We want a humanoid reception robot for offices, clinics and small museums: a friendly figure on wheels that comes up to visitors, greets them, shows them things on a big touchscreen and points the way. It should turn and nod its head and gesture with both arms. The hands needn't grip, only hold a leaflet or badge, 0.2 kg each. We expect to sell 60 a year. It's a mid-priced professional machine, so cost matters, but it stands in the lobby and has to look finished, with no cables showing.

It works indoors on hard floors and 1:12 access ramps, at 0.7 m/s or better, and fits through 800 mm doors. Keep it under 1.75 m tall with its arms down, and at 40 kg if you can, because two people lift it into a van. One charge must cover a 10-hour day with the screen and camera awake and about a quarter of the time spent driving. It then recharges overnight, within 12 hours, from our chargers for 24 V batteries. The screen is settled: a 27-inch open-frame touch display, mounted upright, glass 376 x 642 mm, 4.8 kg, VESA 100 with M4. All of it must be below 1.25 m so wheelchair users can reach it.

Children will hang around it. It has to notice people and steps, stop if it touches someone, and stay upright in an emergency stop. A finger caught in an arm must not see more than the 140 N of ISO/TS 15066. There must be a stop button that halts all movement but leaves the screen on, and staff must be able to push the robot away when the battery is flat. Caretakers with hex keys will look after it, so battery, fuses and computers should be quick to reach.

## Design

**What the lobby asks of it**

The hard cases are a ramp, a sudden stop, a visitor's hand and a ten-hour day. I size for 45.5 kg (446 N), which is what the parts add up to, and not for the 40 kg wished for.

- Ramp: 446 / 12 = 37 N along the slope, or 37 x 0.075 / 2 = 1.4 N m at each 150 mm wheel.
- Level arm with leaflet: (0.51 x 0.13 + 0.53 x 0.41 + 0.2 x 0.57) x 9.81 = 3.9 N m at the shoulder, and 1.4 N m at the elbow.
- Day: about 75 W on average, so 750 Wh.

**Staying level while keeping grip**

1. *Two driven wheels in the middle, four castors round them.* It turns on the spot. If all six wheels were rigid, the driven pair would hang in the air at the foot of a ramp: with the front castors 19 mm up the slope, the gap at the axle is 19 x 166 / 394 = 8 mm. Sprung castors would cure that but let screen and scanner rock. So the castors are fixed, and both drives sit on one sprung steel rocker that rises 11 mm and drops 12.
2. *Springs.* Two springs of 9.3 N/mm, pressed 7.6 mm, act at 70 mm from the pivot, with the axle at 130. That gives 2 x 9.3 x 7.6 x 70 / 130 = 76 N at the wheels. The weight of the drives and wheels brings it to about 137 N.
3. *Drives.* 24 V, 60 W motors with 30:1 gearboxes give 0.19 x 30 x 0.8 = 4.6 N m, three times the ramp's need, and 100 rpm or 0.78 m/s. Spring-applied brakes hold 2.4 N m a wheel. A latching button at the back frees them by cable, without power.

**Carrying a screen and two arms inside a thin skin**

4. *Mast, not a load-bearing shell.* A shell that carried the robot could not come off for service. Two 20 x 40 aluminium profiles stand on a deck, braced by bent gussets, and carry a bent 3 mm aluminium chest frame. Two 200 mm stays take a push on the screen straight back to the mast.
5. *Screen.* It leans back 19 degrees, with the top of its glass at 491 + 673 x cos 19° = 1,127 mm.
6. *Skin.* The front skirt alone is about 0.9 m tall. Injection moulds that size don't pay at 60 a year, and prints would have to be pieced together. The large covers are vacuum-formed ABS, 2.5 mm thick, with draft on their walls. Head, arms and hands are small and detailed, so they are printed in PA12 and painted.

**Arms that give way**

7. *Six driven axes above the wheels:* head pan and tilt, two shoulder swings, two elbows. A sideways lift in each shoulder is locked plumb by two screws, so nobody can leave an arm standing out where the controller doesn't know of it.
8. *Shoulder.* The bus servo used at the elbow is rated 3 N m, short of the 3.9 needed. A self-locking worm motor through a 3:1 toothed belt gives 3 x 3 x 0.95 = 8.5 N m and holds the arm without power. A slip hub set to 6 N m lets the arm yield at about 6 / 0.26 = 23 N at the elbow. The hollow steel shaft runs in two 6005 bearings, 46 mm between centres.
9. *Elbow.* The servo has an overload clutch of 2.5 N m, so about 9 N at the hand bends the arm. On a finger about 35 mm from the axis that is 71 N. The cover's edge there is turned in to a blunt land.
10. *Head.* A stepper with a 4:1 belt pans it, and pins stop it at 93 degrees each way. A servo tilts it from 18 degrees down to 42 up. Turned aside, the head would meet collar and shoulders, so the controller narrows the tilt to 8 down and 35 up.

**Noticing people and steps**

11. The lowest front cover floats on four rubber mounts of 3 N/mm. After 0.5 + 1.2 = 1.7 mm, about 20 N, it trips one of three switches. The base plate's edge stops it at 6.5 mm, so the switches never take the blow.
12. A laser scanner looks out through a slot in the skirt. Ultrasonic sensors, four downward floor sensors and a depth sensor under the screen cover part of what it misses.

**Power and cables**

13. The battery is 24 V, 40 Ah: 960 Wh, of which 90 percent is used. The stop button opens two relays in series and closes the brakes; the computers stay on.
14. Cables climb the mast in printed combs and pass through the hollow shoulder and neck shafts. Slip rings feed the elbows. The elbow's lead enters along its axis, so bending only twists it.

**How the pieces are made**

- Laser-cut and bent aluminium: base plate, deck, frames, links. Steel for rocker and castor mounts.
- Turned: posts, wheel hubs, bearing housings, shafts. Milled: shoulder knuckles and arm cores.
- Vacuum-formed and routed ABS: three skirt pieces, chest front, two back covers.
- PA12 prints: head, arm covers, hands, ribs, blocks.
- Bought: motors, gearboxes, servos, belts, bearings, wheels, castors, display, computers, sensors, battery.

**Order of assembly**

1. Fit speakers, converter, sensors and switches to the base plate, then rocker, side frames, wheels, springs and castors.
2. Add deck and mast, then power board, wheel driver, navigation computer and battery.
3. Build the chest frame with both shoulder drives on the bench; bolt it to the mast; add the main computer, the joint board and the neck drive.
4. Fit the floating apron and set its switches from below with a feeler gauge; fit the front skirt.
5. Hang the screen unit, close the back covers, add neck and head.
6. Fit each arm as a unit, then its shoulder cap.
7. Slide on the rear skirt last. Two screws and one plug free it; battery and computers lie behind.

**Check against the brief**

- Volume of 60 a year: met; the large covers need forming moulds, but no injection moulds.
- Height: met, 1,550 mm, and about 1,580 with the head nodding.
- 800 mm doors: met, 612 mm across the shoulders.
- Mass of 40 kg: **missed**. Chassis, mast, display and covers 32.9, drives 5.0, wheels and castors 1.8, neck and head 1.5, shoulders and arms 4.3: 45.5 kg. For the van, a webbing strap with a buckle on top quickly frees the 5 kg battery: 45.5 - 5 = 40.5 kg, less the rear skirt. The grips, feet, strips, sensors and brakes asked for below add to that: to be weighed. The buyer has still to say whether that will do. Grips for the lift aren't in the model yet; they must go on base plate or mast.
- Speed: met, 0.78 m/s.
- Ramp: torque met; grip to be tested. At the ramp's foot the springs relax and leave about 94 N on the wheels, so the climb needs a friction of 37 / 94 = 0.4.
- 10 hours: 864 / 75 = 11.5 h by estimate, to be tested. Driving without a pause it would last about 9. Once aged below 750 / 864 = 87 percent, the battery must be replaced.
- Charging: open until the buyer names the charger. It must give 5 A and suit seven lithium cells (29.4 V): 40 Ah at 5 A is 8 hours, which leaves 4 for the slower end of the charge.
- Display: met; it bolts on by VESA 100, and its top is at 1,127 mm.
- 0.2 kg a hand: torque met, 3.9 of the 6 N m at which the shoulder's hub slips, and 1.4 of the 2.5 at which the elbow's clutch does. The fingers don't move, so how well they hold a leaflet is to be tested.
- Head and gestures: provided. The head has the ranges above, the shoulders swing up to 180 degrees each way, and the elbows bend up to 100. The driven arm joints move only fore and aft, so to point aside the robot must first turn on the spot.
- Finger force: **missed in part**. At the elbow it is (2.5 + 1.4) / 0.035 = 111 N by estimate where the forearm's weight helps to close it; a clutch of 3.5 N m would give 140 N, with no margin. At 0.1 m from the shoulder's axis it is (6 + 3.9) / 0.1 = 99 N with the arm's weight; a hub set to 10 N m would give 139. Both to be measured. Nearer the axis than 9.9 / 140 = 0.07 m it could still pass 140 N. There the arm clears the boss on the chest by 253 - 47.5 - 198 = 7.5 mm, which may admit a child's finger. How to close that gap has to be worked out.
- Upright in an emergency stop: the brakes give 2 x 2.4 / 0.075 = 64 N, or up to 64 / 0.8 = 80 N with the gearboxes' friction. With the centre of mass 547 mm high, that is 35 to 44 N m. At worst, when reversing, braking also presses the wheels down through the rocker, by up to 80 x 62 / 130 = 38 N. It then tips at 446 x 0.160 - 175 x 0.143 = 46 N m, but at 38 with both arms held out behind, so in that pose it may tip. To be tested. So the controller must let it reverse only with its arms down and at 0.3 m/s at most, which lifts the centre of mass 0.3² / (2 x 9.81) = 5 mm. Backing down a ramp, tipping then takes (0.160 - 0.547 / 12)² / (2 x 0.547) = 12 mm, of which the sprung wheels give at most 175 x 0.012 / 446 = 5 mm, leaving 7.
- Stopping for people and steps: to be tested, but the floor sensors alone come too late. From 0.78 m/s it needs at least 45.5 x 0.78² / (2 x 80) = 0.17 m, and the foremost looks down 63 mm ahead of where the front castors touch. The depth sensor must see a step sooner; its range and the speed, also down ramps, have to be worked out. Behind, only the dock receiver senses people: sensors for reversing must be added.
- Stopping at a touch: **missed in part**. Only the lowest front cover feels one, and it gives 6.5 mm where stopping takes 170: it needs more travel, or the robot a lower speed near people. The screen's lower edge stands over 40 mm ahead of that cover. There the robot relies on its distance sensors. Pressure-sensitive strips must stop it there and round the rear skirt. How far they must give for its stopping distance has to be worked out, and the input module has no channel left for them. The controller must let it drive only with its arms down, for a hand held out level reaches about 0.2 m ahead of the screen and feels nothing. Hanging arms are still wider than the skirt, so the controller also stops the wheels when a shoulder's or elbow's sensor shows its arm pushed aside.
- Stop button: **missed in part**. It halts wheels, shoulders and head pan, to be tested, but elbows and head tilt have no brake and may sink when the button cuts their power. They need servos with spring-applied ones, which have still to be chosen.
- Pushing with a flat battery: provided, to be tested.
- No cables showing: met.
- Access: met for battery and computers, **missed** for the power board's fuses, which lie ahead of the mast and are reached past it. They must move behind it; their place and new cable runs have to be worked out.
- Cost: not costed; parts and moulds have to be priced before release.

Weak spots still open: the display and the belts come out only after arms and back covers, which the buyer's caretakers have to judge. The ride over door thresholds is untried; what height the 50 mm castors climb has to be worked out.

**It can still fall on a child**

A steady push of about 40 N at shoulder height can tip it backward. Children can lean harder: it needs fixed feet outside the castors, clear of a ramp's foot. Their reach has to be worked out for every side and tested, and may widen the skirt.

The model that follows has no such feet, no touch strips, no sensors for reversing, no grips for the lift and no brakes at elbows and head tilt; the lowest front cover still gives only 6.5 mm, the gap at each shoulder is still open, and the fuses are still ahead of the mast. All of this holds up its release.

design.py (build123d, millimetres) builds the pieces and their assembly, and ends with product, the parts list, where each made piece names the folder of its shop programs. Part 1 of 6:

FILE: design.py
import functools
import math

from build123d import *


# The robot faces -x, and its left is -y.
LEFT, RIGHT = -1, 1
SIDES = (LEFT, RIGHT)
FRONT, REAR = -1, 1
UP = (Align.CENTER, Align.CENTER, Align.MIN)
DOWN = (Align.CENTER, Align.CENTER, Align.MAX)

# Stock
PLATE = 3.04  # 11-gauge steel and aluminium
SHEET = 2.28  # 13-gauge aluminium
BASE_T = 4.76  # 3/16 inch aluminium
PRINT_WALL = 1.8  # printed covers
CLEAR = {3: 3.4, 4: 4.5, 5: 5.5, 6: 6.6, 8: 9}  # clearance holes for metric screws
PITCH = {3: 0.5, 4: 0.7, 5: 0.8, 6: 1.0, 8: 1.25}
TAP_DRILL = {3: 2.5, 4: 3.3, 5: 4.2, 6: 5.0}
CLINCH_HOLE = {3: 4.2, 4: 5.4, 5: 6.4, 6: 8.7}
INSERT_HOLE, INSERT_L = 4, 6  # heat-set insert M3
DOWEL, DOWEL_HOLE, DOWEL_SLIDE, DOWEL_L = 4, 3.97, 4.03, 12  # ISO 8734 m6, and its reamed holes: tight, and sliding
STUD = {3: 6, 4: 8}  # length of both threads of a standoff
BOND, TAPE = 0.32, 0.05  # room for glue and for adhesive film
PILOT = 2.3  # for 2.9 thread-forming screws

# Skirt and waist. A row: front x, z; rear x, z; half width; fullness in front and behind (2 is an ellipse)
DRESS = [
    (-271, 5, 296, 5, 262, 2.9, 2.3),
    (-268, 110, 296, 110, 260, 2.9, 2.3),
    (-255, 230, 286, 230, 247, 2.8, 2.25),
    (-238, 350, 260, 370, 231, 2.7, 2.2),
    (-222, 450, 219, 520, 208, 2.6, 2.15),
    (-210, 515, 176, 655, 187, 2.5, 2.15),
    (-200, 555, 138, 762, 171, 2.4, 2.1),
    (-182, 590, 121, 797, 158, 2.3, 2.1),
    (-142, 680, 105, 862, 138, 2.3, 2.1),
    (-103, 820, 100, 940, 123, 2.3, 2.1),
    (-70, 960, 100, 1010, 116, 2.3, 2.1),
    (-53, 1036, 100, 1062, 114, 2.3, 2.1),
    (-39, 1112, 100, 1112, 114, 2.3, 2.1),
]
SEAM_X, SEAM_GAP = 20, 1  # where front and rear shells meet, and the gap between formed shells
DRESS_WALL = 2.5
RIM_Z, RIM_W, RIM_T = (215, 990), 24, 3  # the flanges inside the skirt's side seams
RIM_PEG_Z, RIM_PEG_D, RIM_PEG_NOSE, RIM_SLOT = (260, 430, 600, 780, 950), 6, 7, (10, 6.4)
BUMPER_TRAVEL, PLATE_GAP = 6.5, 2  # the apron floats, and gives so far to a touch; the room round the plates in the rear skirt
APRON_LIP, APRON_LIP_LAP = (25, 1), 12  # white rubber closes the gaps behind the apron's ends, and is stuck to it over this width
DRAFT = 3  # of the formed shells at their rims
HEM_Z, WAIST_TOP = 20, 1096
SLOT_LOW, SLOT_HIGH, SLOT_END = 167, 205, 63
SONAR_D, SONAR_HOLE, SONAR_DEEP, SONAR_PROUD = 22, 18, 12, 3
SKIRT_SONAR_Z = 114
SKIRT_SONAR_Y = (-209, -191, -13, 13, 191, 209)
STOP_Z, STOP_HOLE = 722, 22.5
DOCK_EYE_Z, DOCK_EYE_W, DOCK_EYE_H, DOCK_EYE_HOLE = 215, 66, 35, 25
SWITCH_Z, SWITCH_D, SWITCH_HOLE = 170, 32, 22.5
JACK_Z, JACK_HOLE = 258, 8
RELEASE_Z, RELEASE_D, RELEASE_HOLE, RELEASE_STROKE, SKIRT_SCREW_Y = 135, 10, 11, 5, 75  # the button that frees the brakes, between the rear skirt's screws
CONTACT_Z, CONTACT_Y, CONTACT_PITCH, CONTACT_W = 79, (-45, 0, 45), 48, 10
CONTACT_SLEEVE, CONTACT_WASHER = (5, 4), 0.8
WAIST_SCREW_Z = 1084
WAIST_ARCH = [(124, 995, 0), (109, 1034, 50), (80, 1056, 70), (38, 1065, 90)]  # the rear skirt ends just under the chest, and draws off backward

# Chest, in the screen's own frame: x is the depth behind the glass, z runs up the glass from the lower edge
SCREEN_LEAN = 19
SCREEN = Location((-316, 0, 491), (0, SCREEN_LEAN, 0))
SCREEN_HALF, SCREEN_DEEP, CHEST_EDGE = 200, 68, 6  # widest at its rim
BACK_TAPER = 5
CHEST_WALL = 2.5
CHEST_TOP, CHEST_BACK = 1324, 258
BROW_R, NAPE_R, BACK_R, ARCH_R = 115, 95, 50, 70
BACK_LOW, BACK_SLOPE = 1180, 36  # where the underside leaves the back, and its slope
BACK_SEAM_X, BACK_SEAM_W, BACK_SEAM_DEEP = 195, 1.6, 0.6  # the seam across the underside
ARCH_DEPTH = 60  # the arch runs into the screen housing at an angle
CROWN = 3  # draft of the back covers
GLASS_W, GLASS_H, GLASS_LOW, GLASS_R, GLASS_GAP = 376, 642, 31, 4, 0.5
BEZEL_SONAR_Y, BEZEL_SONAR_U = (-171, -148, 148, 171), 17
SIDE_SONAR_DEPTH, SIDE_SONAR_U = 33, (58, 88)
MIC_PITCH, MIC_U, MIC_HOLE = 33, 783, 15
DEPTH_EYE_HOLE, DEPTH_EYE = 12, (24, 24, 6)  # in the housing's underside
COLLAR_HALF, COLLAR_LOW, COLLAR_T = 100, 1262, 2.5
COLLAR_MAGNET, COLLAR_MAGNET_AT = (10, 1.5), (132, 80)

# Axes
SHOULDER_X, SHOULDER_Y, SHOULDER_Z = 117, 253, 1226
BOSS_Y, BOSS_R, BOSS_FLARE = 198, 66, 50  # the low boss that the shoulder turns on
BOSS_HOLE, BOSS_PCD, BOSS_RING_D, BOSS_RING_T = 48, 60, 72, 1.52
NECK_X, TILT_Z = 92, 1372
NECK_LOW_R, NECK_R, NECK_GAP, NECK_HOLE = 63, 69, 2, 134
WAIST_GAP = 2.5
NOTCH_DEPTH, NOTCH_HALF = 51, 50  # room for the neck in the chest front, under the collar
PAN_RANGE, TILT_RANGE = (-90, 90), (-18, 42)
PAN_AHEAD, TILT_PANNED = 5, (-8, 35)  # panned further than this, the tilt is kept in the narrower range
SWING_RANGE, LIFT_RANGE, ELBOW_RANGE = (-180, 180), (0, 60), (0, 100)
UPPER_ARM, FOREARM, ELBOW_BEND = 263, 222, 30

# Chassis
BASE_TOP = 28
BASE_Z, DECK_Z = BASE_TOP - BASE_T, SLOT_LOW - PLATE
AXLE_X, WHEEL_D, WHEEL_W, TRACK = 40, 150, 40, 400
WHEEL_BORE, WHEEL_PCD, WHEEL_WEB = 24, 40, 6
SIDE_Y, SIDE_X, SIDE_FLANGE, SIDE_SCREW_Y, SIDE_ARCH = 168, (-105, 135), 28, 151, (76, 124)
GEARBOX_D, GEARBOX_PILOT, GEARBOX_PCD, GEARBOX_SHAFT = 62, 40, 52, 14
KEY_W, KEY_L, KEY_AT, KEYWAY_DEEP = 5, 16, 17, 2.3
HUB_START, HUB_D, HUB_FLANGE_D, HUB_FLANGE_T = 6, 26, 50, 8
CASTOR_H, CASTOR_D, CASTOR_TRAIL, CASTOR_HOLES, CASTOR_ROOM = 70, 50, 23, 48, 104
FRONT_CASTOR, REAR_CASTOR = (-188, 110), (206, 100)  # as near the hem as they can swivel
CASTOR_SEAT, CASTOR_WINDOW = 68, 36
BRIDGE_X, BRIDGE_W, BRIDGE_LEG, BRIDGE_FOOT = -160, 68, 166, 186
SHELF_HALF, SHELF_POSTS = 176, [(x, side * y) for x, y in ((196, 166), (222, 34)) for side in SIDES]
PIVOT_X, PIVOT_Z, BUSH_BORE, BUSH_D, BUSH_L, BUSH_FLANGE = -90, 62, 8, 10, 7.5, 1
ROCKER_PLAY = 0.6
ROCKER_HALF = SIDE_Y - PLATE - BUSH_FLANGE - ROCKER_PLAY
ROCKER_X, ROCKER_Z, ROCKER_LOW, ROCKER_LIP, MOTOR_SLOT = (-40, 73), 112, 48, 23, 22
ROCKER_STOP_X, ROCKER_STOP_POST, ROCKER_STOP_SCREW = -22, 77.5, 16
SPRING_X, SPRING_Y, SPRING_D, SPRING_WIRE, SPRING_FREE, SPRING_COILS = -20, 122, 30, 3, 50.5, 4.5  # the wheels carry 137 N, a third of the weight
SEAT_T, SEAT_H, SEAT_SPIGOT = 3, 12, 23.4
SPRING_FITTED = DECK_Z - ROCKER_Z - PLATE - 2 * SEAT_T
POSTS, POST_D = [(x, side * y) for x, y in ((-238, 48), (258, 40)) for side in SIDES], 12.7
HEM_RING_W, HEM_RING_T, HEM_RING_END, PEG_SLOT = 16, 8, 20, 4.6
HEM_MOUNT, HEM_ANGLES = (15, 20), {FRONT: (-66, -12, 12, 66), REAR: (-48, 48)}
HEM_INSET, HEM_LUG_R = {FRONT: 15, REAR: 10}, 9  # how far mounts and pegs stand inside the wall
HEM_RING_Z = {FRONT: BASE_TOP + HEM_MOUNT[1], REAR: BASE_TOP}
PLATE_STEP_X = 35  # ahead of this the plates stand back by the bumper's travel
V3_BODY, V3_HOLES = (27.8, 15.9, 10.3), (22.2, 10.3)  # V3 microswitch
V3_PLUNGER_X, V3_GUIDE, V3_TRIP, V3_STROKE = 6.3, (8, 12), 1.2, 8  # its overtravel plunger
BUMPER_ANGLES = (-70, -3.7, 70)  # the middle switch stands beside the floor sensor
BUMPER_GAP, BUMPER_SETTING = 0.5, 1.5  # each switch is set so far off the apron, in slots that let it move so far each way
BUMPER_SLOT_W, SWITCH_WASHER, NUT_PLATE_W = 4.8, 0.8, 10
FLOOR_SENSORS, FLOOR_SENSOR_L = [(-228, 0), (-152, -200), (-152, 200), (258, 0)], 30
BARREL_D, BARREL_HOLE = 12, 12.2  # M12 x 1: floor sensors and brake release
INPUT_BOX_X, INPUT_BOX, INPUT_BOX_HOLES = -170, (40, 80, 11), (30, 88)
RELEASE_X, RELEASE_TAB, RELEASE_DEEP, CABLE_END_L = 256, 28, 26, 12
SKIRT_TAB, DECK_WAYS = 18, [(-66, 86), (40, 105)]
SCANNER_X, SCANNER_D, SCANNER_TOP, SCANNER_HOLES, SCANNER_RISE = -200, 68, 195, 56, 50
SPEAKER, SPEAKER_HOLES = (-62, 95), 54
CONVERTER_X, CONVERTER_HOLES = -62, (50, 78)
FAN_X, FAN_HOLES, FAN_T, GUARD_T = 135, 50, 15, 2
SLOT_WALL, SLOT_WALL_T = [(64, -239), (-152, -45), (-152, 45), (64, 239)], 1.52
STRIP, STRIP_Z, STRIP_LEAD = (260, 12, 4), 197, 115  # the lamps of the scanner slot lie above the beam
CEILING_POST, CEILING_RISE, CEILING_T = (10, 175), 40, 3
BATTERY_X, BATTERY, BATTERY_PAD = 168, (140, 190, 130), 3
STRAP_W, STRAP_T, STRAP_SCREW_Y = 44, 1.52, 108
BATTERY_WINDOW, TRAY_WINDOW, BOARD_WINDOW = (114, 166), (114, 130), (44, 90)
BOX_X, BOX_Y, BOX, BOX_HOLES, SOCKET_H = 138, 152, (70, 58), (80, 44), 3
SONAR_BOX_X, SONAR_BOX, SONAR_BOX_HOLES = -100, (40, 60, 11), (30, 68)
LOOM_SOCKET_AT, LOOM_SOCKET_HOLES, LOOM_SOCKET_H, JUNCTION_Z = (216, 135), 48, 20, 345
BOARD_R, BOARD_EDGE, BOARD_T, BOARD_RISE = 3, 4, 1.6, 8
POWER_CARD, JOINT_CARD, POWER_BOARD_X = (100, 120), (90, 100), -75
POWER_PLUGS = {"battery": (29, -8), "wheels": (-8, -53), "chest": (-32, -53), "converter": (20, -53), "driver": (45, -34), "stop": (30, 53), "computer": (8, 53)}
JOINT_PLUGS = {
    "supply": (-37, 10), "computer": (-39, 30), "left motor": (4, 43), "right motor": (4, -43), "left encoder": (-20, 44), "right encoder": (-20, -44),
    "right elbow": (40, -34), "neck encoder": (40, -20), "tilt": (40, -6), "lamps": (40, 6), "stepper": (36, 18.5), "left elbow": (40, 34),
}

# Mast and chest frame
MAST_X, MAST_Y, MAST_W, MAST_D = 40, 50, 20, 40
MAST_SLOT, MAST_LIP, MAST_SLOT_W, MAST_SLOT_DEEP = 5, 1.8, 9, 6.3
GUSSET_H, GUSSET_FOOT, GUSSET_HALF, GUSSET_SCREW_Z = 72, 27, 160, (20, 58)
FRAME_Z, FRAME_HALF, FRAME_X, FRAME_TOP, FRAME_TAB = 1100, 140, (-20, 84), 1296, 16
NECK_PLATE_Z, NECK_PLATE_X, NECK_SCREW_Z = 1270, (45, 150), 1286
NECK_WINDOW, NECK_WINDOW_Y = (60, 70), -82  # across from the stepper
LEAD_WAY, GROMMET_HOLE = (60, 1140), 20  # for the shoulder motors' leads
LUG_SCREWS = [(-6, 1128), (-6, 1157)]
DISPLAY_DEEP, VESA, CARRIER_U = 45, 100, (285, 700)
SONAR_BOX_U, COMPUTER_HOLES, COMPUTER_RISE = 476, (94, 138), 8 - SHEET
HIP_Z, HIP_H, HIP_WALL, HIP_INNER = 724, 14, 3, 24  # the height of the screen's stays, and the rear skirt's ribs
STAY_L, STAY_HOLE, STAY_TAB, TOMMY_HOLE, TOMMY_AT = 200, 16, 65, 3, 175  # two stays take a push on the screen to the mast
KEEPER, HIP_MAGNET = (20, 4), (15, 3)
COMB_Z, COMB_T, COMB_H = (780, 980), 5, 14
RISER_X, RISERS = -3, {  # y and diameter of the cables in front of the mast, to the screen and the camera
    "left antenna": (-29, 1.2), "microphones": (-23, 3), "video": (-15, 5), "touch": (0, 3), "display": (12, 4), "sonars": (19, 4), "camera": (25, 3), "right antenna": (30, 1.2),
}
LANE_X, LANES = 44, {  # y of the cables between the posts, to the joints
    name: (k - 4.5) * 6 for k, name in enumerate(("left motor", "left encoder", "left elbow", "stepper", "lamps", "tilt", "neck encoder", "right elbow", "right encoder", "right motor"))
}
PLATE_Z, PLATE_SCREW_Z, COMPUTER_Z, WINDOW_Z, JOINT_BOARD_Z = (338, 655), (348, 645), 420, 505, 580  # the boards stand on the back of the mast, behind the rear skirt
BLOCK_U, BLOCK_Y, BLOCK_L, BLOCK_FOOT, BLOCK_SCREW_Y = (130, 440, 600), 185, 40, 4, 168
REAR_COVER_T, REAR_COVER_TOP, TONGUE_U, TONGUE_L = 3, 500, (660, 780), 60
SPINE_X, SPINE_HALF, SPINE_T, SPINE_FOOT, SPINE_SCREW_Y = 163, 16, 3, 8, 24
SPINE_LOW_X, SPINE_HIGH_X, SEAM_SCREW_Y, SEAM_SCREW_X, SEAM_SCREW_Z = 74, 170, 9, 185, 1278

# Bearing cartridges and belts. A cartridge: bearing's outside, width and inner ring; housing's outside, pilot, screw circle and length; spigot; shaft's inner end
SHAFT_D, SHAFT_SLIDE, SHAFT_BORE, SHAFT_FLAT = 25, 24.98, 16, 1  # k5 under the flange's bearing, and a sliding fit from there to the end
FLANGE_D, FLANGE_T, FLANGE_PCD, SPIGOT_D, PILOT_H = 46, 7, 36, 22, 2.5
SHOULDER_UNIT = dict(race=47, wide=12, ring=32, d=68, pilot=52, pcd=BOSS_PCD, long=BOSS_Y - CHEST_WALL - FRAME_HALF, lift=3.5, spigot=5, end=51)
NECK_UNIT = dict(race=37, wide=7, ring=28.8, d=62, pilot=41, pcd=50, long=26, lift=2, spigot=2, end=33)
PAN_STOP, PAN_PIN_R, PAN_PIN_L, PAN_PIN_DEEP = 93, 26, 16, 9
RACE_FIT = 0.02  # the seat at the plate is so much smaller than its bearing (N7), and the one at the flange so much larger (H7)
CLIP_T, CLIP_GROOVE, CLIP_GROOVE_W = 1.2, 23.9, 1.3  # DIN 471, 25
RING_D, RING_HUB, RING_AT, RING_W, READER_AT, READER_HOLES = 64, 30, 6, 8, 46, 24
BELT_AT, DOG_HOLE = 15, 4.1
CLUTCH_D, CLUTCH_SLEEVE, CLUTCH_WEB, CLUTCH_NUT, CLUTCH_TORQUE = 56, 36, 8, 6, 6  # the shoulder's slip hub; N m
SLIP_RING_D, SLIP_RING_L, SLIP_RING_PLUG, HOLDER_R, HOLDER_ANGLE = 12.5, 20, 10, 58, 55
SHOULDER_BELT = dict(pitch=5, wide=15, teeth=70, small=16, large=48, deep=2.1, land=0.57, back=1.1, face=17, hub=10)  # HTD 5M
NECK_BELT = dict(pitch=2, wide=6, teeth=125, small=20, large=80, deep=0.75, land=0.25, back=0.4, face=7, hub=8)  # GT2
WORM_SHAFT, WORM_HOLES = 10, [(x, y) for x in (12, -48) for y in (-22, 22)]
STEPPER_SHAFT, STEPPER_HOLES, STEPPER_PILOT = 5, 31, 22  # NEMA 17
SERVO, SERVO_AXIS, HORN_D, HORN_Y, HORN_PCD, HORN_BORE = (34, 44, 58), 14, 26, 27, 20, 10
SERVO_FACE_HOLES, SERVO_SIDE_HOLES = [(-12, -24), (12, -24)], [(-11, -12), (11, -36)]
SERVO_LEAD = 28  # how far over the axis the tilt servo's lead turns down to its socket
GLAND_Y, GLAND_L, GLAND_WINDOW = -16, 8, 130  # an elbow servo's lead is held on its axis, inside the hollow spindle
ELBOW_CLUTCH = 2.5

# Neck and head. A row: height over the visor's middle, nose x, half width at x = 0, nape x, corner radii at temple and nape
NECK_LOW, DOME_H, YOKE_WING = 1316, 32, 38
HEAD_SLOPE, VISOR_MID, VISOR_HALF, VISOR_T = 15, 1421, 38, 1
FACE_ANGLE, SIDE_ANGLE, NAPE_ANGLE, NOSE_R = 17, 3, 9, 55
HEAD = [
    (-68, -40, 66, 236, 36, 34),
    (-63, -70, 88, 266, 34, 42),
    (-52, -94, 104, 294, 29, 48),
    (-VISOR_HALF, -105, 111, 309, 26, 50),
    (0, -105, 111, 319, 26, 50),
    (VISOR_HALF, -105, 111, 311, 26, 50),
    (47, -95, 106, 300, 29, 48),
    (54, -76, 94, 281, 34, 44),
    (58, -48, 76, 254, 36, 36),
]
BROW_X, BROW_HALF, BROW_EDGE = -36, 76, 9
BROW = [(BROW_X, 1440, 10), (BROW_X, 1503, 10), (150, 1550, 300), (240, 1550, 25), (270, 1490, 10)]
HEAD_PLATE_Z, HEAD_POSTS = 1446, [(x, side * 54) for x in (22, 186) for side in SIDES]
HEAD_WALL, LIP_H, LIP_PLAY, LIP_LEDGE = 3, 6, 0.25, 2.5  # the wall behind the visor, and the upper shell's lip inside it
CATCH_X, CATCH_W, CATCH_AT, CATCH_BARB = 232, 16, 15, 0.8
CROWN_PAD = 1.5
HEAD_OPENING = (86, 71.5)  # room for the neck at both ends of the tilt
CROWN_SCREWS, CROWN_STANDOFF, CROWN_SCREW_Z = [(72, side * 26) for side in SIDES], 60, 1531
EYE_Y, EYE_D, PUPIL_D, LENS_T = 49, 56, 46, 2
EAR_X, EAR_D, EAR_LENS_D, EAR_H = 187, 78, 70, 6
LAMP_D, LAMP_HOLES, LAMP_POCKET, LAMP_DEEP, LAMP_PLUG_HOLE, LAMP_PLUGS = 48, 34, 51, 10, 20, [(0, -3.5), (0, 3.5)]
CAMERA_Z, WINDOW_W, WINDOW_H, CAMERA_LENSES, CAMERA_HOLES = 1483, 100, 24, (-17, 17), 80

# Arms, in their own frames: y points outward, z up the limb
BALL_R, ELBOW_R, ARM_R, ARM_LOW_R = 53, 49, 47.5, 43.5
FOREARM_R, WRIST_R = 41, 27
TONGUE, CHEEK_GAP, FOREARM_GAP = 30, 2, 2.6
SHOULDER_ARCH, ELBOW_ARCH = (45, 16), (40, 15)  # radius, and how far its centre lies along the arm
ARCH_LAND = 8  # the edge of the elbow's arch is turned in, so that it is blunt
BAND_Z, BAND_W, BAND_T = -123, 48, 1.2
COWL = [(63, BOSS_Y + 2), (60.5, 215), (52.8, 231)]  # radius at y
KNUCKLE_R, KNUCKLE_LUG, KNUCKLE_BASE, KNUCKLE_FILLET = 20, 8, 10, 6.35
COWL_WEB, COWL_HOLES = 2, (52, 26)
LINK_AT, LINK_HALF, CORE_Z, CORE_H, CORE_CORNER, CORE_BORE, CORE_HOLES_APART = 31, 15, -108, 24, 17, 44, (18, 12)
LIFT_SHOULDER, LIFT_BUSH_L, LIFT_WASHER, STOP_PIN_R, STOP_SLOT = 12, 4, 2, 15, 4.6
DISC_SPRING, DISC_COUNT = (8.2, 16, 0.9), 5  # DIN 2093 A 16, each 1.25 high when free
DISC_STACK = LIFT_SHOULDER - (LINK_AT - TONGUE) - PLATE - BUSH_FLANGE - LIFT_WASHER
LOCK_R, LOCK_L, LOCK_DOG, LOCK_HOLE = 21, 12, (4, 3.25), 4.1  # DIN 561 M6, with a dog point
LEAD_Z, LEAD_Y, LEAD_BUSH_D, LEAD_BUSH_BORE = -175, 39.5, 10, 7.5  # the elbow's lead runs down outside the link
LEAD_CLIP_AT, LEAD_CLIP_T, LEAD_CLIP_REACH = (5.5, -215), 1.2, 9.5
COVER_SCREW_Z, TIE_Z, TANG_SCREW_Z = (-125, -139), -150, (-198, -212)
# A row of the palm: z, front x, rear x, inner y, outer y
PALM = [(-1, -25, 24, -14, 14), (-25, -37, 29, -13, 18), (-55, -46, 34, -6, 23), (-84, -49, 37, 3, 25)]
FINGER_W, FINGER_R, FINGER_LUG, FINGER_PLAY, FINGER_PIN = 18, 8, 8, 0.3, 3
FINGER_X, KNUCKLE_AT, PHALANX = (-37.5, -16.5, 4.5, 25.5), (14, -93), (38, 27, 19)
FINGER_CURL = [(12, 16, 12), (12, 12, 10), (22, 26, 20), (28, 30, 24)]
THUMB_AT, THUMB_SPLAY, THUMB_CURL = (-50, -3, -33), 14, (16, -10, -8)
HAND_YAW = 12  # the back of the hand is turned a little forward


def rounded(corners):
    """A flat face through corners (x, y, z, radius)."""
    face = Face(Wire.make_polygon([corner[:3] for corner in corners]))
    for *point, radius in corners:
        if radius:
            face = face.fillet_2d(radius, [face.vertices().sort_by_distance(point)[0]])
    return face


def outline(*corners):
    """A face for a sketch, through corners (x, y) or (x, y, radius)."""
    face = rounded([(c[0], c[1], 0, c[2] if len(c) > 2 else 0) for c in corners])
    return face if face.normal_at().Z > 0 else -face


def block(x0, x1, y0, y1, z0, z1):
    """A box between two corners."""
    return Solid.make_box(abs(x1 - x0), abs(y1 - y0), abs(z1 - z0), Plane((min(x0, x1), min(y0, y1), min(z0, z1))))


def facing(point, way, x_dir=None):
    """A place at a point, with its z along way."""
    return Location(Plane(point, x_dir=x_dir, z_dir=way))


def tan(degrees):
    return math.tan(math.radians(degrees))


def polar(radius, degrees):
    return radius * math.cos(math.radians(degrees)), radius * math.sin(math.radians(degrees))


def grid(across, along):
    """The four corners of a rectangle about the origin."""
    return [(i * across / 2, k * along / 2) for i in SIDES for k in SIDES]


def turned(side):
    """The left of a pair is the right one turned about."""
    return Rot(0, 0, 0 if side == RIGHT else 180)


def circle_of(diameter, count, start=0):
    return [polar(diameter / 2, start + k * 360 / count) for k in range(count)]


def strip(thickness, *points, radii=None):
    """The section of a bent sheet along its middle line; bends have an inner radius of one thickness, or these."""
    line, sides = [Vector(*p) for p in points], ([], [])
    for k, point in enumerate(line):
        ahead, behind = (line[min(k + 1, len(line) - 1)] - point), (point - line[max(k - 1, 0)])
        ahead, behind = (ahead if ahead.length else behind).normalized(), (behind if behind.length else ahead).normalized()
        across = Vector(0, 0, 1).cross(ahead + behind) / (1 + ahead.dot(behind)) * (thickness / 2)
        turn = behind.cross(ahead).Z
        inner = radii[k - 1] if radii and abs(turn) > 1e-6 else thickness
        for corners, way in zip(sides, (1, -1)):
            corner = point + across * way
            corners.append((corner.X, corner.Y, 0 if abs(turn) < 1e-6 else inner + thickness * (turn * way < 0)))
    return outline(*sides[0], *sides[1][::-1])


def spots(points, z=0.0, way=1):
    """Places on a level face, with their z up or down."""
    return [facing((x, y, z), (0, 0, way), (1, 0, 0)) for x, y in points]


def bore(places, d, depth):
    """Holes in the part that is being built, each going in against the z of its place."""
    with Locations(*places):
        Cylinder(d / 2, depth, align=DOWN, mode=Mode.SUBTRACT)


def tapped(places, d, depth):
    """Blind tapped holes: the thread, and below it the rest of the drilled hole."""
    bore(places, d, depth)
    bore(places, TAP_DRILL[d], depth + 2 * PITCH[d] + 0.5)


def dowelled(places, depth, reamer=DOWEL_HOLE):
    """Blind reamed holes for dowels, and below them the rest of the drilled hole."""
    drilled = DOWEL - 0.2
    bore(places, reamer, depth)
    bore(places, drilled, depth + 0.5)
    with Locations(*raised(places, -depth - 0.5)):
        Cone(0, drilled / 2, 0.3 * drilled, align=DOWN, mode=Mode.SUBTRACT)


def in_frame(frame, shape):
    """A piece that was laid out in another frame, in its own."""
    with BuildPart() as part:
        add(shape.transform_shape(Plane(frame).forward_transform))
    return part.part


def threads(places, d, depth, male=False, pitch=None):
    """The threads of a bought unit, each from its place inward."""
    return [{"male": male, "d": d, "pitch": pitch or PITCH[d], "from": tuple(p.position), "to": tuple((p * Pos(0, 0, -depth)).position)} for p in places]


def within(frames, places):
    """Each of the places in each of the frames."""
    return [frame * place for frame in frames for place in places]


def raised(places, by):
    return [place * Pos(0, 0, by) for place in places]


def behind(places, by):
    """The same places, seen from the far side of a wall."""
    return [place * Pos(0, 0, -by) * Rot(180, 0, 0) for place in places]


def sockets(places, wide=8):
    """Keyed sockets on the bought unit that is being built."""
    with Locations(*places):
        Box(wide, wide, SOCKET_H, align=UP)


# ---------------------------------------------------------------- Skirt and waist


def blend(rows, count):
    """Rows at even steps, on curves that pass through the given ones and never overshoot them."""
    steps = [math.dist(a[:5], b[:5]) for a, b in zip(rows, rows[1:])]
    rates = [[(v - u) / h for u, v in zip(a, b)] for a, b, h in zip(rows, rows[1:], steps)]
    slopes = [rates[0], *([2 * p * q / (p + q) if p * q > 0 else 0 for p, q in zip(a, b)] for a, b in zip(rates, rates[1:])), rates[-1]]
    out = []
    for i in range(count):
        s, k = i * sum(steps) / (count - 1), 0
        while k < len(steps) - 1 and s > steps[k]:
            s, k = s - steps[k], k + 1
        t, h = s / steps[k], steps[k]
        out.append([(1 + 2 * t) * (1 - t) ** 2 * a + t * (1 - t) ** 2 * h * p + t * t * (3 - 2 * t) * b + t * t * (t - 1) * h * q for a, b, p, q in zip(rows[k], rows[k + 1], slopes[k], slopes[k + 1])])
    return out


def half_hoop(row, below, above, end, count=20):
    """Points round the front or rear half of one row, with one more past the seam at each side. At every height the seam is the widest place."""
    x0, z0, x1, z1, half, front, rear = row
    seam_z = lambda r: r[1] + (r[3] - r[1]) * (SEAM_X - r[0]) / (r[2] - r[0])
    lean = tan(DRAFT) - end * (z1 - z0) / (x1 - x0) * (above[4] - below[4]) / (seam_z(above) - seam_z(below))
    n, reach = (rear, x1 - SEAM_X) if end == REAR else (front, SEAM_X - x0)
    plan = []
    for k in range(count + 1):
        c, s = math.sin(math.pi * k / count), -math.cos(math.pi * k / count)
        r = (abs(c) ** n + abs(s) ** n) ** (-1 / n)
        plan.append((reach * r * c, (half - lean * reach * r * c * (1 - r * c / 2)) * r * s))
    past = max(plan[1][0], 16)
    plan = [(-past, -half - past * lean), *plan, (-past, half + past * lean)]
    return [Vector(SEAM_X + end * u, end * y, z0 + (z1 - z0) * (SEAM_X + end * u - x0) / (x1 - x0)) for u, y in plan]


@functools.cache
def dress(end, inset=0.0):
    """The front or rear half of skirt and waist as one solid, inset square to its skin. It runs on past the seam."""
    rows, wires = blend(DRESS, 30), []
    rings = [half_hoop(row, rows[max(i - 1, 0)], rows[min(i + 1, len(rows) - 1)], end) for i, row in enumerate(rows)]
    for i, ring in enumerate(rings):
        below, above, points = rings[max(i - 1, 0)], rings[min(i + 1, len(rings) - 1)], []
        up = (ring[len(ring) // 2] - ring[0]).cross(ring[-1] - ring[0])
        for k, point in enumerate(ring):
            along = ring[min(k + 1, len(ring) - 1)] - ring[max(k - 1, 0)]
            normal, level = along.cross(above[k] - below[k]).normalized(), along.cross(up).normalized()
            points.append(point - level * (inset / normal.dot(level)))
        wires.append(Wire([Edge.make_spline(points, parameters=list(range(len(points)))), Edge.make_line(points[-1], points[0])]))
    return Solid.make_loft(wires)


def dress_layer(end, inset, low, high, gap=0.0):
    """What lies inside the skin on one side of the seam, between two heights."""
    return dress(end, inset) & block(SEAM_X + end * gap, SEAM_X + end * 400, -400, 400, low, high)


@functools.cache
def on_dress(end, y, z):
    """A place on the skin, with its z pointing out and its x level."""
    hits = dress(end).find_intersection_points(Axis((SEAM_X, y, z), (end, 0, 0)))
    point, normal = max(hits, key=lambda hit: end * hit[0].X)
    return facing(point, normal, Vector(0, 0, 1).cross(normal))


@functools.cache
def dress_plan(inset, low, high):
    """The widest outline that stays inside the skin between two heights, as a face on z = 0."""
    halves = []
    for end in (FRONT, REAR):
        top = dress_layer(end, inset, low, high).faces().sort_by(Axis.Z)[-1]
        rim = top.edges().sort_by(SortBy.LENGTH)[-1]
        points = sorted((rim @ (k / 16) for k in range(17)), key=lambda p: end * p.Y)
        halves.append([(p.X, p.Y, 0) for p in points])
    ring = halves[0][:-1] + halves[1][:-1]
    ring += ring[:1]
    return Face(Wire([Edge.make_three_point_arc(*ring[k : k + 3]) for k in range(0, len(ring) - 1, 2)]))


def skirt_holes(end):
    """Places and diameters of the drilled holes in the front or rear shells."""
    if end == FRONT:
        return [(on_dress(FRONT, y, SKIRT_SONAR_Z), SONAR_HOLE) for y in SKIRT_SONAR_Y]
    holes = [(0, STOP_Z, STOP_HOLE), (0, DOCK_EYE_Z, DOCK_EYE_HOLE), (0, SWITCH_Z, SWITCH_HOLE), (0, JACK_Z, JACK_HOLE), (0, RELEASE_Z, RELEASE_HOLE)]
    holes += [(side * SKIRT_SCREW_Y, RELEASE_Z, CLEAR[5]) for side in SIDES]
    studs = [on_dress(REAR, y, CONTACT_Z) * Pos(0, k * CONTACT_PITCH / 2) for y in CONTACT_Y for k in SIDES]
    return [(on_dress(REAR, y, z), d) for y, z, d in holes] + [(place, CONTACT_SLEEVE[0] + 0.2) for place in studs]


def front_skirt_holes():
    """For the waist's screw, and for the screen's stays."""
    return [(on_dress(FRONT, 0, WAIST_SCREW_Z), CLEAR[4]), *((facing(on_dress(FRONT, side * MAST_Y, HIP_Z).position, (-1, 0, 0)), STAY_HOLE) for side in SIDES)]


def dress_shell(end, low, high, holes, gap=SEAM_GAP):
    with BuildPart() as shell:
        add(dress_layer(end, 0, low, high, gap - SEAM_GAP / 2))
        add(dress(end, DRESS_WALL), mode=Mode.SUBTRACT)
        for place, d in holes:
            with Locations(place):
                Cylinder(d / 2, 16, mode=Mode.SUBTRACT)
    return shell.part


def make_apron():
    return dress_shell(FRONT, HEM_Z, SLOT_LOW, skirt_holes(FRONT), BUMPER_TRAVEL)  # its ends stand off the rear skirt by its travel


APRON_LIP_X = SEAM_X + SEAM_GAP / 2 - BUMPER_TRAVEL - APRON_LIP_LAP


@functools.cache
def make_apron_lip():
    """As it lies inside the apron's end, under the deck. It slides behind the rear skirt, and bends aside to a push across."""
    (wide, thick), wall, top = APRON_LIP, dress(FRONT, DRESS_WALL), DECK_Z - 1
    reach = lambda z: max(point.Y for point, _ in wall.find_intersection_points(Axis((APRON_LIP_X, 0, z), (0, 1, 0))))
    outside = [(reach(z) - TAPE, z) for z in (HEM_Z + (top - HEM_Z) * k / 12 for k in range(13))]
    inside = [(y - thick, z) for y, z in outside]
    with BuildPart() as lip:
        with BuildSketch(Plane.YZ):
            with BuildLine():
                Spline(*outside)
                Line(outside[-1], inside[-1])
                Spline(*inside[::-1])
                Line(inside[0], outside[0])
            make_face()
        extrude(amount=wide / 2, both=True)
    return lip.part


def make_front_skirt():
    return dress_shell(FRONT, SLOT_HIGH, WAIST_TOP, front_skirt_holes())


def slot_end():
    """The end of the scanner slot, seen from the side."""
    return outline((0, SLOT_LOW), (SLOT_END, SLOT_LOW, 3.5), (SLOT_END, SLOT_HIGH, 3.5), (0, SLOT_HIGH))


def waist_arch():
    """The top of the rear skirt, seen from behind."""
    right = [(300, 0), (300, WAIST_ARCH[0][1]), *WAIST_ARCH]
    return outline(*right, *((-y, *rest) for y, *rest in right[::-1]))


def make_rear_skirt():
    with BuildPart() as shell:
        add(dress_shell(REAR, HEM_Z, WAIST_TOP, skirt_holes(REAR)))
        with BuildSketch(Plane.YZ):
            add(waist_arch())
        extrude(amount=400, mode=Mode.INTERSECT)
        with BuildSketch(Plane.XZ):
            add(slot_end())
        extrude(amount=300, both=True, mode=Mode.SUBTRACT)
    return shell.part


RIM_X = {end: SEAM_X + end * (SEAM_GAP + RIM_T) / 2 for end in (FRONT, REAR)}


@functools.cache
def rim_y(end, z):
    """How far out a seam flange reaches at a height."""
    hits = dress(end, DRESS_WALL + BOND).find_intersection_points(Axis((RIM_X[end], 0, z), (0, 1, 0)))
    return max(point.Y for point, _ in hits)


def rim_pegs():
    return [(round(rim_y(FRONT, z) - RIM_W / 2), z) for z in RIM_PEG_Z]


def seam_flange(end):
    """Glued on edge inside a rim of the skirt; turned over, it serves the other side."""
    low, high = RIM_Z
    outside = [(rim_y(end, z), z) for z in (low + (high - low) * k / 40 for k in range(41))]
    inside = [(y - RIM_W, z) for y, z in outside]
    with BuildPart() as flange:
        with BuildSketch():
            with BuildLine():
                Spline(*outside)
                Line(outside[-1], inside[-1])
                Spline(*inside[::-1])
                Line(inside[0], outside[0])
            make_face()
            with Locations(*rim_pegs()):
                if end == FRONT:
                    Circle(RIM_PEG_D / 2 + 0.1, mode=Mode.SUBTRACT)
                else:
                    SlotOverall(*RIM_SLOT, rotation=90, mode=Mode.SUBTRACT)
        extrude(amount=RIM_T, dir=(0, 0, 1))
    return flange.part


@functools.cache
def make_front_seam_flange():
    return seam_flange(FRONT)


@functools.cache
def make_rear_seam_flange():
    return seam_flange(REAR)


@functools.cache
def make_seam_peg():
    """Its nose finds the slot as the rear skirt slides on, and its shank keeps the two edges flush."""
    shank, long = RIM_PEG_D / 2, 2 * (RIM_T + SEAM_GAP)
    with BuildPart() as peg:
        with BuildSketch(Plane.XZ):
            add(outline((0, 2), (shank + 2, 2), (shank + 2, 0), (shank, 0), (shank, -long), (1, -long - RIM_PEG_NOSE), (0, -long - RIM_PEG_NOSE)))
        revolve()
    return peg.part


# ---------------------------------------------------------------- Chest


def in_screen(x, z):
    """Depth and height on the glass of a point in the side view."""
    point = (SCREEN.inverse() * Pos(x, 0, z)).position
    return point.X, point.Z


def crossing(a, b):
    """Where two lines meet; each is a point and the angle at which it runs."""
    (p, u), (q, v) = [(Vector(*point), Vector(*polar(1, angle))) for point, angle in (a, b)]
    return p + u * ((q - p).cross(v).Z / u.cross(v).Z)


def chest_section(y, inset, deep):
    """The chest's side profile at y; with deep, that of the screen housing alone. Top, back and underside fall away from the middle."""
    fall = inset + y * tan(CROWN)
    glass, top = ((inset, 0), 90), (in_screen(0, CHEST_TOP - fall), SCREEN_LEAN)
    if deep:
        lines, radii = [glass, top, ((deep, 0), 90), ((0, inset), -DRAFT)], [BROW_R - fall, 0, 0, 0]
    else:
        back = (in_screen(CHEST_BACK - fall, 0), 90 + SCREEN_LEAN)
        under = (in_screen(CHEST_BACK, BACK_LOW + fall * math.hypot(1, tan(BACK_SLOPE))), BACK_SLOPE + SCREEN_LEAN)
        lines = [glass, top, back, under, ((ARCH_DEPTH - inset, 0), 90), ((0, inset), 0)]
        radii = [BROW_R - fall, NAPE_R - fall, BACK_R - fall, ARCH_R + inset, 20 - inset, 20 - inset]
    return rounded([(p.X, y, p.Y, radius) for p, radius in zip(map(crossing, lines, lines[1:] + lines[:1]), radii)]).outer_wire()


def shoulder_place(y):
    """On the right shoulder's axis, in the screen's frame."""
    return SCREEN.inverse() * facing((SHOULDER_X, y, SHOULDER_Z), (0, 1, 0), (1, 0, 0))


@functools.cache
def chest(inset=0.0, deep=0):
    """The right half of the chest as one solid, running on past the middle."""
    side = Plane((SCREEN_DEEP, SCREEN_HALF - inset, 0), z_dir=(-tan(DRAFT) if deep else tan(BACK_TAPER), 1, 0))
    body = Solid.make_loft([chest_section(y, inset, deep) for y in (-16 - inset, SCREEN_HALF + 20)], ruled=True).split(side, Keep.BOTTOM)
    rim = min(body.faces(), key=lambda face: abs(side.to_local_coords(face.center()).Z)).edges()
    if deep:
        foot = body.edges().sort_by_distance((inset, 0, inset))[0]
        rim = [foot, *(edge for edge in rim if edge.center().X < deep - 1)]
    return body.fillet(CHEST_EDGE - inset, rim)


def both_halves(body):
    """The whole of a body whose right half is given."""
    half = body & block(-50, 500, 0, 300, -100, 1000)
    return half + half.mirror(Plane.XZ)


@functools.cache
def screen_housing(inset, deep):
    """The front of the chest as one solid, down to a depth behind the glass."""
    return both_halves(chest(inset, 2 * SCREEN_DEEP) & block(-9, deep, -50, 300, -50, 1000))


DEPTH_EYE_AT = facing((SIDE_SONAR_DEPTH, 0, -SIDE_SONAR_DEPTH * tan(DRAFT)), (-tan(DRAFT), 0, -1), (0, 1, 0))  # it looks at the floor ahead


def chest_front_holes():
    """Places and diameters of the drilled holes in the chest front."""
    ahead = [(y, BEZEL_SONAR_U, SONAR_HOLE) for y in BEZEL_SONAR_Y] + [((k - 1.5) * MIC_PITCH, MIC_U, MIC_HOLE) for k in range(4)]
    wide = SCREEN_HALF - (SCREEN_DEEP - SIDE_SONAR_DEPTH) * tan(DRAFT)
    aside = [(facing((SIDE_SONAR_DEPTH, side * wide, u), (-tan(DRAFT), side, 0)), SONAR_HOLE) for side in SIDES for u in SIDE_SONAR_U]
    return [(facing((0, y, u), (-1, 0, 0)), d) for y, u, d in ahead] + aside + [(DEPTH_EYE_AT, DEPTH_EYE_HOLE)]


def make_chest_front():
    with BuildPart() as shell:
        add(screen_housing(0, SCREEN_DEEP))
        add(screen_housing(CHEST_WALL, SCREEN_DEEP + 15), mode=Mode.SUBTRACT)
        with BuildSketch(Plane.YZ):  # window for the cover glass
            with Locations((0, GLASS_LOW + GLASS_H / 2)):
                RectangleRounded(GLASS_W + 2 * GLASS_GAP, GLASS_H + 2 * GLASS_GAP, GLASS_R)
        extrude(amount=CHEST_WALL + 0.2, both=True, mode=Mode.SUBTRACT)
        add(block(NOTCH_DEPTH, SCREEN_DEEP, -NOTCH_HALF, NOTCH_HALF, MIC_U, 1000), mode=Mode.SUBTRACT)
        for place, d in chest_front_holes():
            with Locations(place):
                Cylinder(d / 2, 2 * CHEST_WALL + 0.4, mode=Mode.SUBTRACT)
    return shell.part


def back_body(inset):
    """The right half of the chest with its shoulder boss."""
    deep = 16
    radius = BOSS_R - inset * tan(BOSS_FLARE / 2)
    boss = Solid.make_cone(radius + deep / tan(BOSS_FLARE), radius, deep, Plane(shoulder_place(BOSS_Y - inset - deep)))
    return chest(inset) + boss.fillet(CHEST_EDGE - inset, boss.faces().filter_by(GeomType.PLANE).sort_by(SortBy.AREA)[0].edges())


@functools.cache
def waist_opening():
    """The hole for the waist in the chest's underside, seen from above: a face through points from the rear centre line to the front, and their mirror images."""
    points = []
    for angle in range(0, 181, 15):
        x = SEAM_X
        for _ in range(3):  # the underside slopes, so the height follows from the place
            z = min(BACK_LOW - (CHEST_BACK - x) * tan(BACK_SLOPE), WAIST_TOP)
            hits = dress(REAR if angle <= 90 else FRONT).find_intersection_points(Axis((SEAM_X, 0, z), (*polar(1, angle), 0)))
            point, normal = max(hits, key=lambda hit: (hit[0] - Vector(SEAM_X, 0, z)).dot(Vector(*polar(1, angle))))
            x = point.X
        points.append(Vector(point.X, point.Y) + Vector(normal.X, normal.Y).normalized() * WAIST_GAP)
    ring = [Vector(points[0].X, 0), *points[1:-1], Vector(points[-1].X, 0)]
    ring += [Vector(p.X, -p.Y) for p in ring[-2::-1]]
    return Face(Wire([Edge.make_three_point_arc(*ring[k : k + 3]) for k in range(0, len(ring) - 1, 2)]))


def magnet_seat(side):
    """On the top of the chest, under the collar."""
    x, y = COLLAR_MAGNET_AT
    return facing((x, side * y, CHEST_TOP - y * tan(CROWN)), (0, side * tan(CROWN), 1))


@functools.cache
def seam_screws(side):
    """On the back cover beside the centre seam, under the collar, in the screen's frame."""
    places = []
    for start, way in (((SEAM_SCREW_X, SEAM_SCREW_Y, SEAM_SCREW_Z - 60), (0, 0, 1)), ((NECK_X, SEAM_SCREW_Y, SEAM_SCREW_Z), (1, 0, 0))):
        ray = Axis(start, way).located(SCREEN.inverse())
        point, normal = max(chest().find_intersection_points(ray), key=lambda hit: hit[0].dot(ray.direction))
        places.append(facing((point.X, side * point.Y, point.Z), (normal.X, side * normal.Y, normal.Z)))
    return places


BACK_SEAM_Z = BACK_LOW - (CHEST_BACK - BACK_SEAM_X) * tan(BACK_SLOPE)
BACK_SEAM = Location((BACK_SEAM_X, 0, BACK_SEAM_Z), (0, 180 - BACK_SLOPE, 0)) * Rot(-CROWN, 0, 0)  # its y runs outward along the underside


@functools.cache
def make_back_cover_right():
    with BuildPart() as shell:
        add(back_body(0) & block(SCREEN_DEEP + SEAM_GAP, 500, SEAM_GAP / 2, 300, 0, 1000))
        add(back_body(CHEST_WALL), mode=Mode.SUBTRACT)
        with Locations(shoulder_place(BOSS_Y)):
            Cylinder(BOSS_HOLE / 2, 10, mode=Mode.SUBTRACT)
            with PolarLocations(BOSS_PCD / 2, 4):
                Cylinder(CLEAR[3] / 2, 10, mode=Mode.SUBTRACT)
        with Locations(SCREEN.inverse() * Pos(NECK_X, 0, CHEST_TOP)):
            Cylinder(NECK_HOLE / 2, 60, mode=Mode.SUBTRACT)
        with Locations(SCREEN.inverse() * magnet_seat(RIGHT)):
            Cylinder(COLLAR_MAGNET[0] / 2 + 0.05, 10, mode=Mode.SUBTRACT)
        with Locations(SCREEN.inverse() * BACK_SEAM):
            Box(BACK_SEAM_W, 2 * SCREEN_HALF, 2 * BACK_SEAM_DEEP, mode=Mode.SUBTRACT)
        with Locations(*seam_screws(RIGHT)):
            CounterSinkHole(CLEAR[3] / 2, CLEAR[3], CHEST_WALL + 1, 90)
        with BuildSketch(Plane(SCREEN.inverse() * Pos(0, 0, WAIST_TOP))):
            add(waist_opening())
        extrude(amount=-200, mode=Mode.SUBTRACT)
    return shell.part


def make_back_cover_left():
    with BuildPart() as shell:
        add(make_back_cover_right())
        mirror(about=Plane.XZ, mode=Mode.REPLACE)
    return shell.part

# ---------------------------------------------------------------- Fasteners


def screw(d, length, head, key):
    """A screw from the outline of its head, as points (radius, height), with a hexagon socket."""
    top, tip = max(z for _, z in head), 0.12 * d
    with BuildPart() as part:
        with BuildSketch(Plane.XZ):
            add(outline((0, -length), (d / 2 - tip, -length), (d / 2, tip - length), (d / 2, head[0][1]), *(p for p in head if p[0] > d / 2 or p[1] == top), (0, top)))
        revolve()
        with BuildSketch(Plane.XY.offset(top)):
            RegularPolygon(key / 2, 6, major_radius=False)
        extrude(amount=-0.3 * d, mode=Mode.SUBTRACT)
    return part.part


@functools.cache
def make_cap_screw(d, length):
    across, key = {3: (5.5, 2.5), 4: (7, 3), 5: (8.5, 4), 8: (13, 6)}[d]
    return screw(d, length, [(across / 2, 0), (across / 2, 0.9 * d), (across / 2 - 0.1 * d, d)], key)


@functools.cache
def make_button_screw(d, length):
    across, key = {3: (5.7, 2), 4: (7.6, 2.5), 5: (9.5, 3), 6: (10.5, 4)}[d]
    return screw(d, length, [(across / 2, 0), (across / 2, 0.08 * d), (0.45 * across, 0.22 * d), (0.39 * d, 0.55 * d)], key)


@functools.cache
def make_sunk_screw(d, length):
    return screw(d, length, [(d / 2, -0.62 * d), (1.12 * d, 0)], {3: 2, 5: 3}[d])


@functools.cache
def make_tapping_screw(length):
    with BuildPart() as part:
        with BuildSketch(Plane.XZ):
            add(outline((0, -length), (0.3, -length), (1.45, 2.3 - length), (1.45, 0), (2.75, 0), (2.75, 1.4), (1.8, 2.4), (0, 2.4)))
        revolve()
        with Locations((0, 0, 2.4)):
            Box(3, 0.7, 2.4, mode=Mode.SUBTRACT)
            Box(0.7, 3, 2.4, mode=Mode.SUBTRACT)
    return part.part


@functools.cache
def make_set_screw(d, length):
    with BuildPart() as part:
        Cylinder(d / 2, length, align=DOWN)
        chamfer(part.edges().sort_by(Axis.Z)[0], 0.12 * d)
        with BuildSketch():
            RegularPolygon(d / 4, 6, major_radius=False)
        extrude(amount=-0.4 * length, mode=Mode.SUBTRACT)
    return part.part


@functools.cache
def make_shoulder_screw(length):
    """ISO 7379, 8 with M6; the head bears on z = 0."""
    with BuildPart() as part:
        add(screw(8, length + 0.96, [(6.5, 0), (6.5, 5), (6, 5.5)], 4))
        with Locations((0, 0, -length)):
            Cylinder(4, 2, align=DOWN, mode=Mode.SUBTRACT)
            Cylinder(3, 11, align=DOWN)
    return part.part


@functools.cache
def make_lock_screw():
    dog, long = LOCK_DOG
    with BuildPart() as part:
        with BuildSketch():
            RegularPolygon(4, 6, major_radius=False)
        extrude(amount=5)
        Cylinder(3, LOCK_L - long, align=DOWN)
        Cylinder(dog / 2, LOCK_L, align=DOWN)
        chamfer(part.edges().sort_by(Axis.Z)[0], 0.3)
    return part.part


@functools.cache
def make_nut(d, across, high, collar=0.0):
    with BuildPart() as part:
        with BuildSketch():
            RegularPolygon(across / 2, 6, major_radius=False)
        extrude(amount=high)
        if collar:
            Cylinder(0.45 * across, high + collar, align=UP)
        Cylinder(d / 2, high + collar, align=UP, mode=Mode.SUBTRACT)
    return part.part


@functools.cache
def make_washer(inside, outside, thick):
    with BuildPart() as part:
        Cylinder(outside / 2, thick, align=UP)
        Cylinder(inside / 2, thick, align=UP, mode=Mode.SUBTRACT)
    return part.part


@functools.cache
def make_clinch_nut(d):
    across, high = {3: (6.3, 1.5), 4: (7.9, 2), 5: (8.7, 2), 6: (11, 4)}[d]
    with BuildPart() as part:
        Cylinder(across / 2, high, align=UP)
        Cylinder(CLINCH_HOLE[d] / 2, 0.9, align=DOWN)
        Cylinder(d / 2, 10, mode=Mode.SUBTRACT)
    return part.part


@functools.cache
def make_clinch_stud(d, length):
    with BuildPart() as part:
        Cylinder(d / 2, length, align=UP)
        chamfer(part.edges().sort_by(Axis.Z)[-1], 0.12 * d)
    return part.part


@functools.cache
def make_insert():
    with BuildPart() as part:
        Cylinder(INSERT_HOLE / 2, INSERT_L, align=DOWN)
        Cylinder(1.5, INSERT_L, align=DOWN, mode=Mode.SUBTRACT)
    return part.part


@functools.cache
def make_magnet(d, thick):
    with BuildPart() as part:
        Cylinder(d / 2, thick, align=UP)
        chamfer(part.edges().filter_by(GeomType.CIRCLE), 0.15)
    return part.part


@functools.cache
def make_keeper():
    with BuildPart() as part:
        Cylinder(KEEPER[0] / 2, KEEPER[1], align=UP)
        with Locations((0, 0, KEEPER[1])):
            CounterSinkHole(CLEAR[5] / 2, 5.7, counter_sink_angle=90)
    return part.part


@functools.cache
def make_disc_springs():
    """A stack in series, as it sits: each is pressed down by three quarters of its cone."""
    inside, outside, thick, each = DISC_SPRING[0] / 2, DISC_SPRING[1] / 2, DISC_SPRING[2], DISC_STACK / DISC_COUNT
    with BuildPart() as part:
        with BuildSketch(Plane.XZ):
            for k in range(DISC_COUNT):
                wide, narrow = ((k * each, 1), ((k + 1) * each, -1))[k % 2], (((k + 1) * each, -1), (k * each, 1))[k % 2]
                add(outline((outside - 1, wide[0]), (outside, wide[0]), (outside, wide[0] + wide[1] * thick), (inside + 1, narrow[0]), (inside, narrow[0]), (inside, narrow[0] + narrow[1] * thick)))
        revolve()
    return part.part


@functools.cache
def make_standoff(d, length):
    """Hexagon standoff, male and female; it stands on z = 0."""
    with BuildPart() as part:
        with BuildSketch():
            RegularPolygon({3: 5.5, 4: 7}[d] / 2, 6, major_radius=False)
        extrude(amount=length)
        Cylinder(d / 2, STUD[d], align=DOWN)
        bore([Pos(0, 0, length)], d, STUD[d])
    return part.part


def standoff_threads(d, length):
    return threads([Pos()], d, STUD[d], True) + threads([Pos(0, 0, length)], d, STUD[d])


@functools.cache
def make_pin(d, length):
    with BuildPart() as part:
        Cylinder(d / 2, length, align=UP)
        chamfer(part.edges().filter_by(GeomType.CIRCLE), 0.1 * d)
    return part.part


@functools.cache
def make_slot_nut():
    with BuildPart() as part:
        with BuildSketch(Plane.YZ):
            add(outline((-2.4, 0.8), (-2.4, 0), (-4, 0), (-4, -2.4), (-2.7, -3.7), (2.7, -3.7), (4, -2.4), (4, 0), (2.4, 0), (2.4, 0.8)))
        extrude(amount=5.75, both=True)
        Cylinder(2.5, 10, mode=Mode.SUBTRACT)
    return part.part


@functools.cache
def make_circlip():
    with BuildPart() as part:
        with BuildSketch():
            Circle(15)
            with Locations((0, 13.6)):
                RectangleRounded(9, 5, 1.5)
            Circle(CLIP_GROOVE / 2, mode=Mode.SUBTRACT)
            Rectangle(1.5, 20, align=(Align.CENTER, Align.MIN), mode=Mode.SUBTRACT)
            with Locations((-2.6, 14), (2.6, 14)):
                Circle(1, mode=Mode.SUBTRACT)
        extrude(amount=CLIP_T)
    return part.part


def make_inner_ring(unit):
    return make_washer(SHAFT_D, unit["ring"], unit["wide"])


def make_outer_ring(unit):
    race, wide, ring = unit["race"], unit["wide"], unit["ring"]
    with BuildPart() as part:
        Cylinder(race / 2, wide, align=UP)
        Cylinder(race / 2 - (ring - SHAFT_D) / 2, wide, align=UP, mode=Mode.SUBTRACT)
        with Locations((0, 0, wide / 2)):  # balls and seals
            Cylinder(race / 2 - 1, wide - 0.6)
            Cylinder(ring / 2 + 0.05, wide, mode=Mode.SUBTRACT)
    return part.part


# ---------------------------------------------------------------- Drives


def belt_centres(belt):
    """How far apart the pulleys stand."""
    small, large = (belt[n] * belt["pitch"] / (2 * math.pi) for n in ("small", "large"))
    apart = belt["teeth"] * belt["pitch"] / 3
    for _ in range(20):
        lean = math.asin((large - small) / apart)
        apart = (belt["teeth"] * belt["pitch"] - large * (math.pi + 2 * lean) - small * (math.pi - 2 * lean)) / (2 * math.cos(lean))
    return apart


def belt_point(belt, s, h):
    """The point s along the belt and h outside its pitch line. The large pulley is at the origin, the small one on x."""
    small, large = (belt[n] * belt["pitch"] / (2 * math.pi) for n in ("small", "large"))
    apart = belt_centres(belt)
    lean = math.asin((large - small) / apart)
    run, wrap = apart * math.cos(lean), small * (math.pi - 2 * lean)
    s %= belt["teeth"] * belt["pitch"]
    if s < run:
        return (large + h) * math.sin(lean) + s * math.cos(lean), (large + h) * math.cos(lean) - s * math.sin(lean)
    if s < run + wrap:
        x, y = polar(small + h, math.degrees(math.pi / 2 - lean - (s - run) / small))
        return apart + x, y
    if s < 2 * run + wrap:
        x, y = belt_point(belt, 2 * run + wrap - s, h)
        return x, -y
    return polar(large + h, math.degrees(lean - math.pi / 2 - (s - 2 * run - wrap) / large))


def make_belt(belt):
    pitch, land = belt["pitch"], belt["land"] - 0.03
    tooth = [(-0.28, land), (-0.15, land + belt["deep"] - 0.2), (0.15, land + belt["deep"] - 0.2), (0.28, land), (0.5, land)]
    with BuildPart() as part:
        with BuildSketch(Plane.XY.offset(-belt["wide"] / 2)):
            add(outline(*(belt_point(belt, k * pitch / 2, belt["back"]) for k in range(2 * belt["teeth"]))))
            add(outline(*(belt_point(belt, (k + u) * pitch, -h) for k in range(belt["teeth"]) for u, h in tooth)), mode=Mode.SUBTRACT)
        extrude(amount=belt["wide"])
    return part.part


def on_clutch(belt, size):
    return belt is SHOULDER_BELT and size == "large"


def pulley_hub(belt, size):
    """Radius of a pulley's hub, and the place of its set screw. The large pulley's hub lies below its teeth, the small one's above."""
    radius = 19 if size == "large" else 11 if belt["pitch"] > 3 else 7
    z = (belt["face"] / 2 + 1 + belt["hub"] / 2 + CLUTCH_NUT * on_clutch(belt, size)) * (-1 if size == "large" else 1)
    return radius, facing((0, 0, z), (-1 if size == "large" else 1, 0, 0)) * Pos(0, 0, radius)


DOG_SCREW = Rot(0, 0, -90) * pulley_hub(SHOULDER_BELT, "large")[1]  # a slip hub's second screw, which enters the shaft


def pulley_screws(belt, size):
    return [pulley_hub(belt, size)[1]] + [DOG_SCREW] * on_clutch(belt, size)
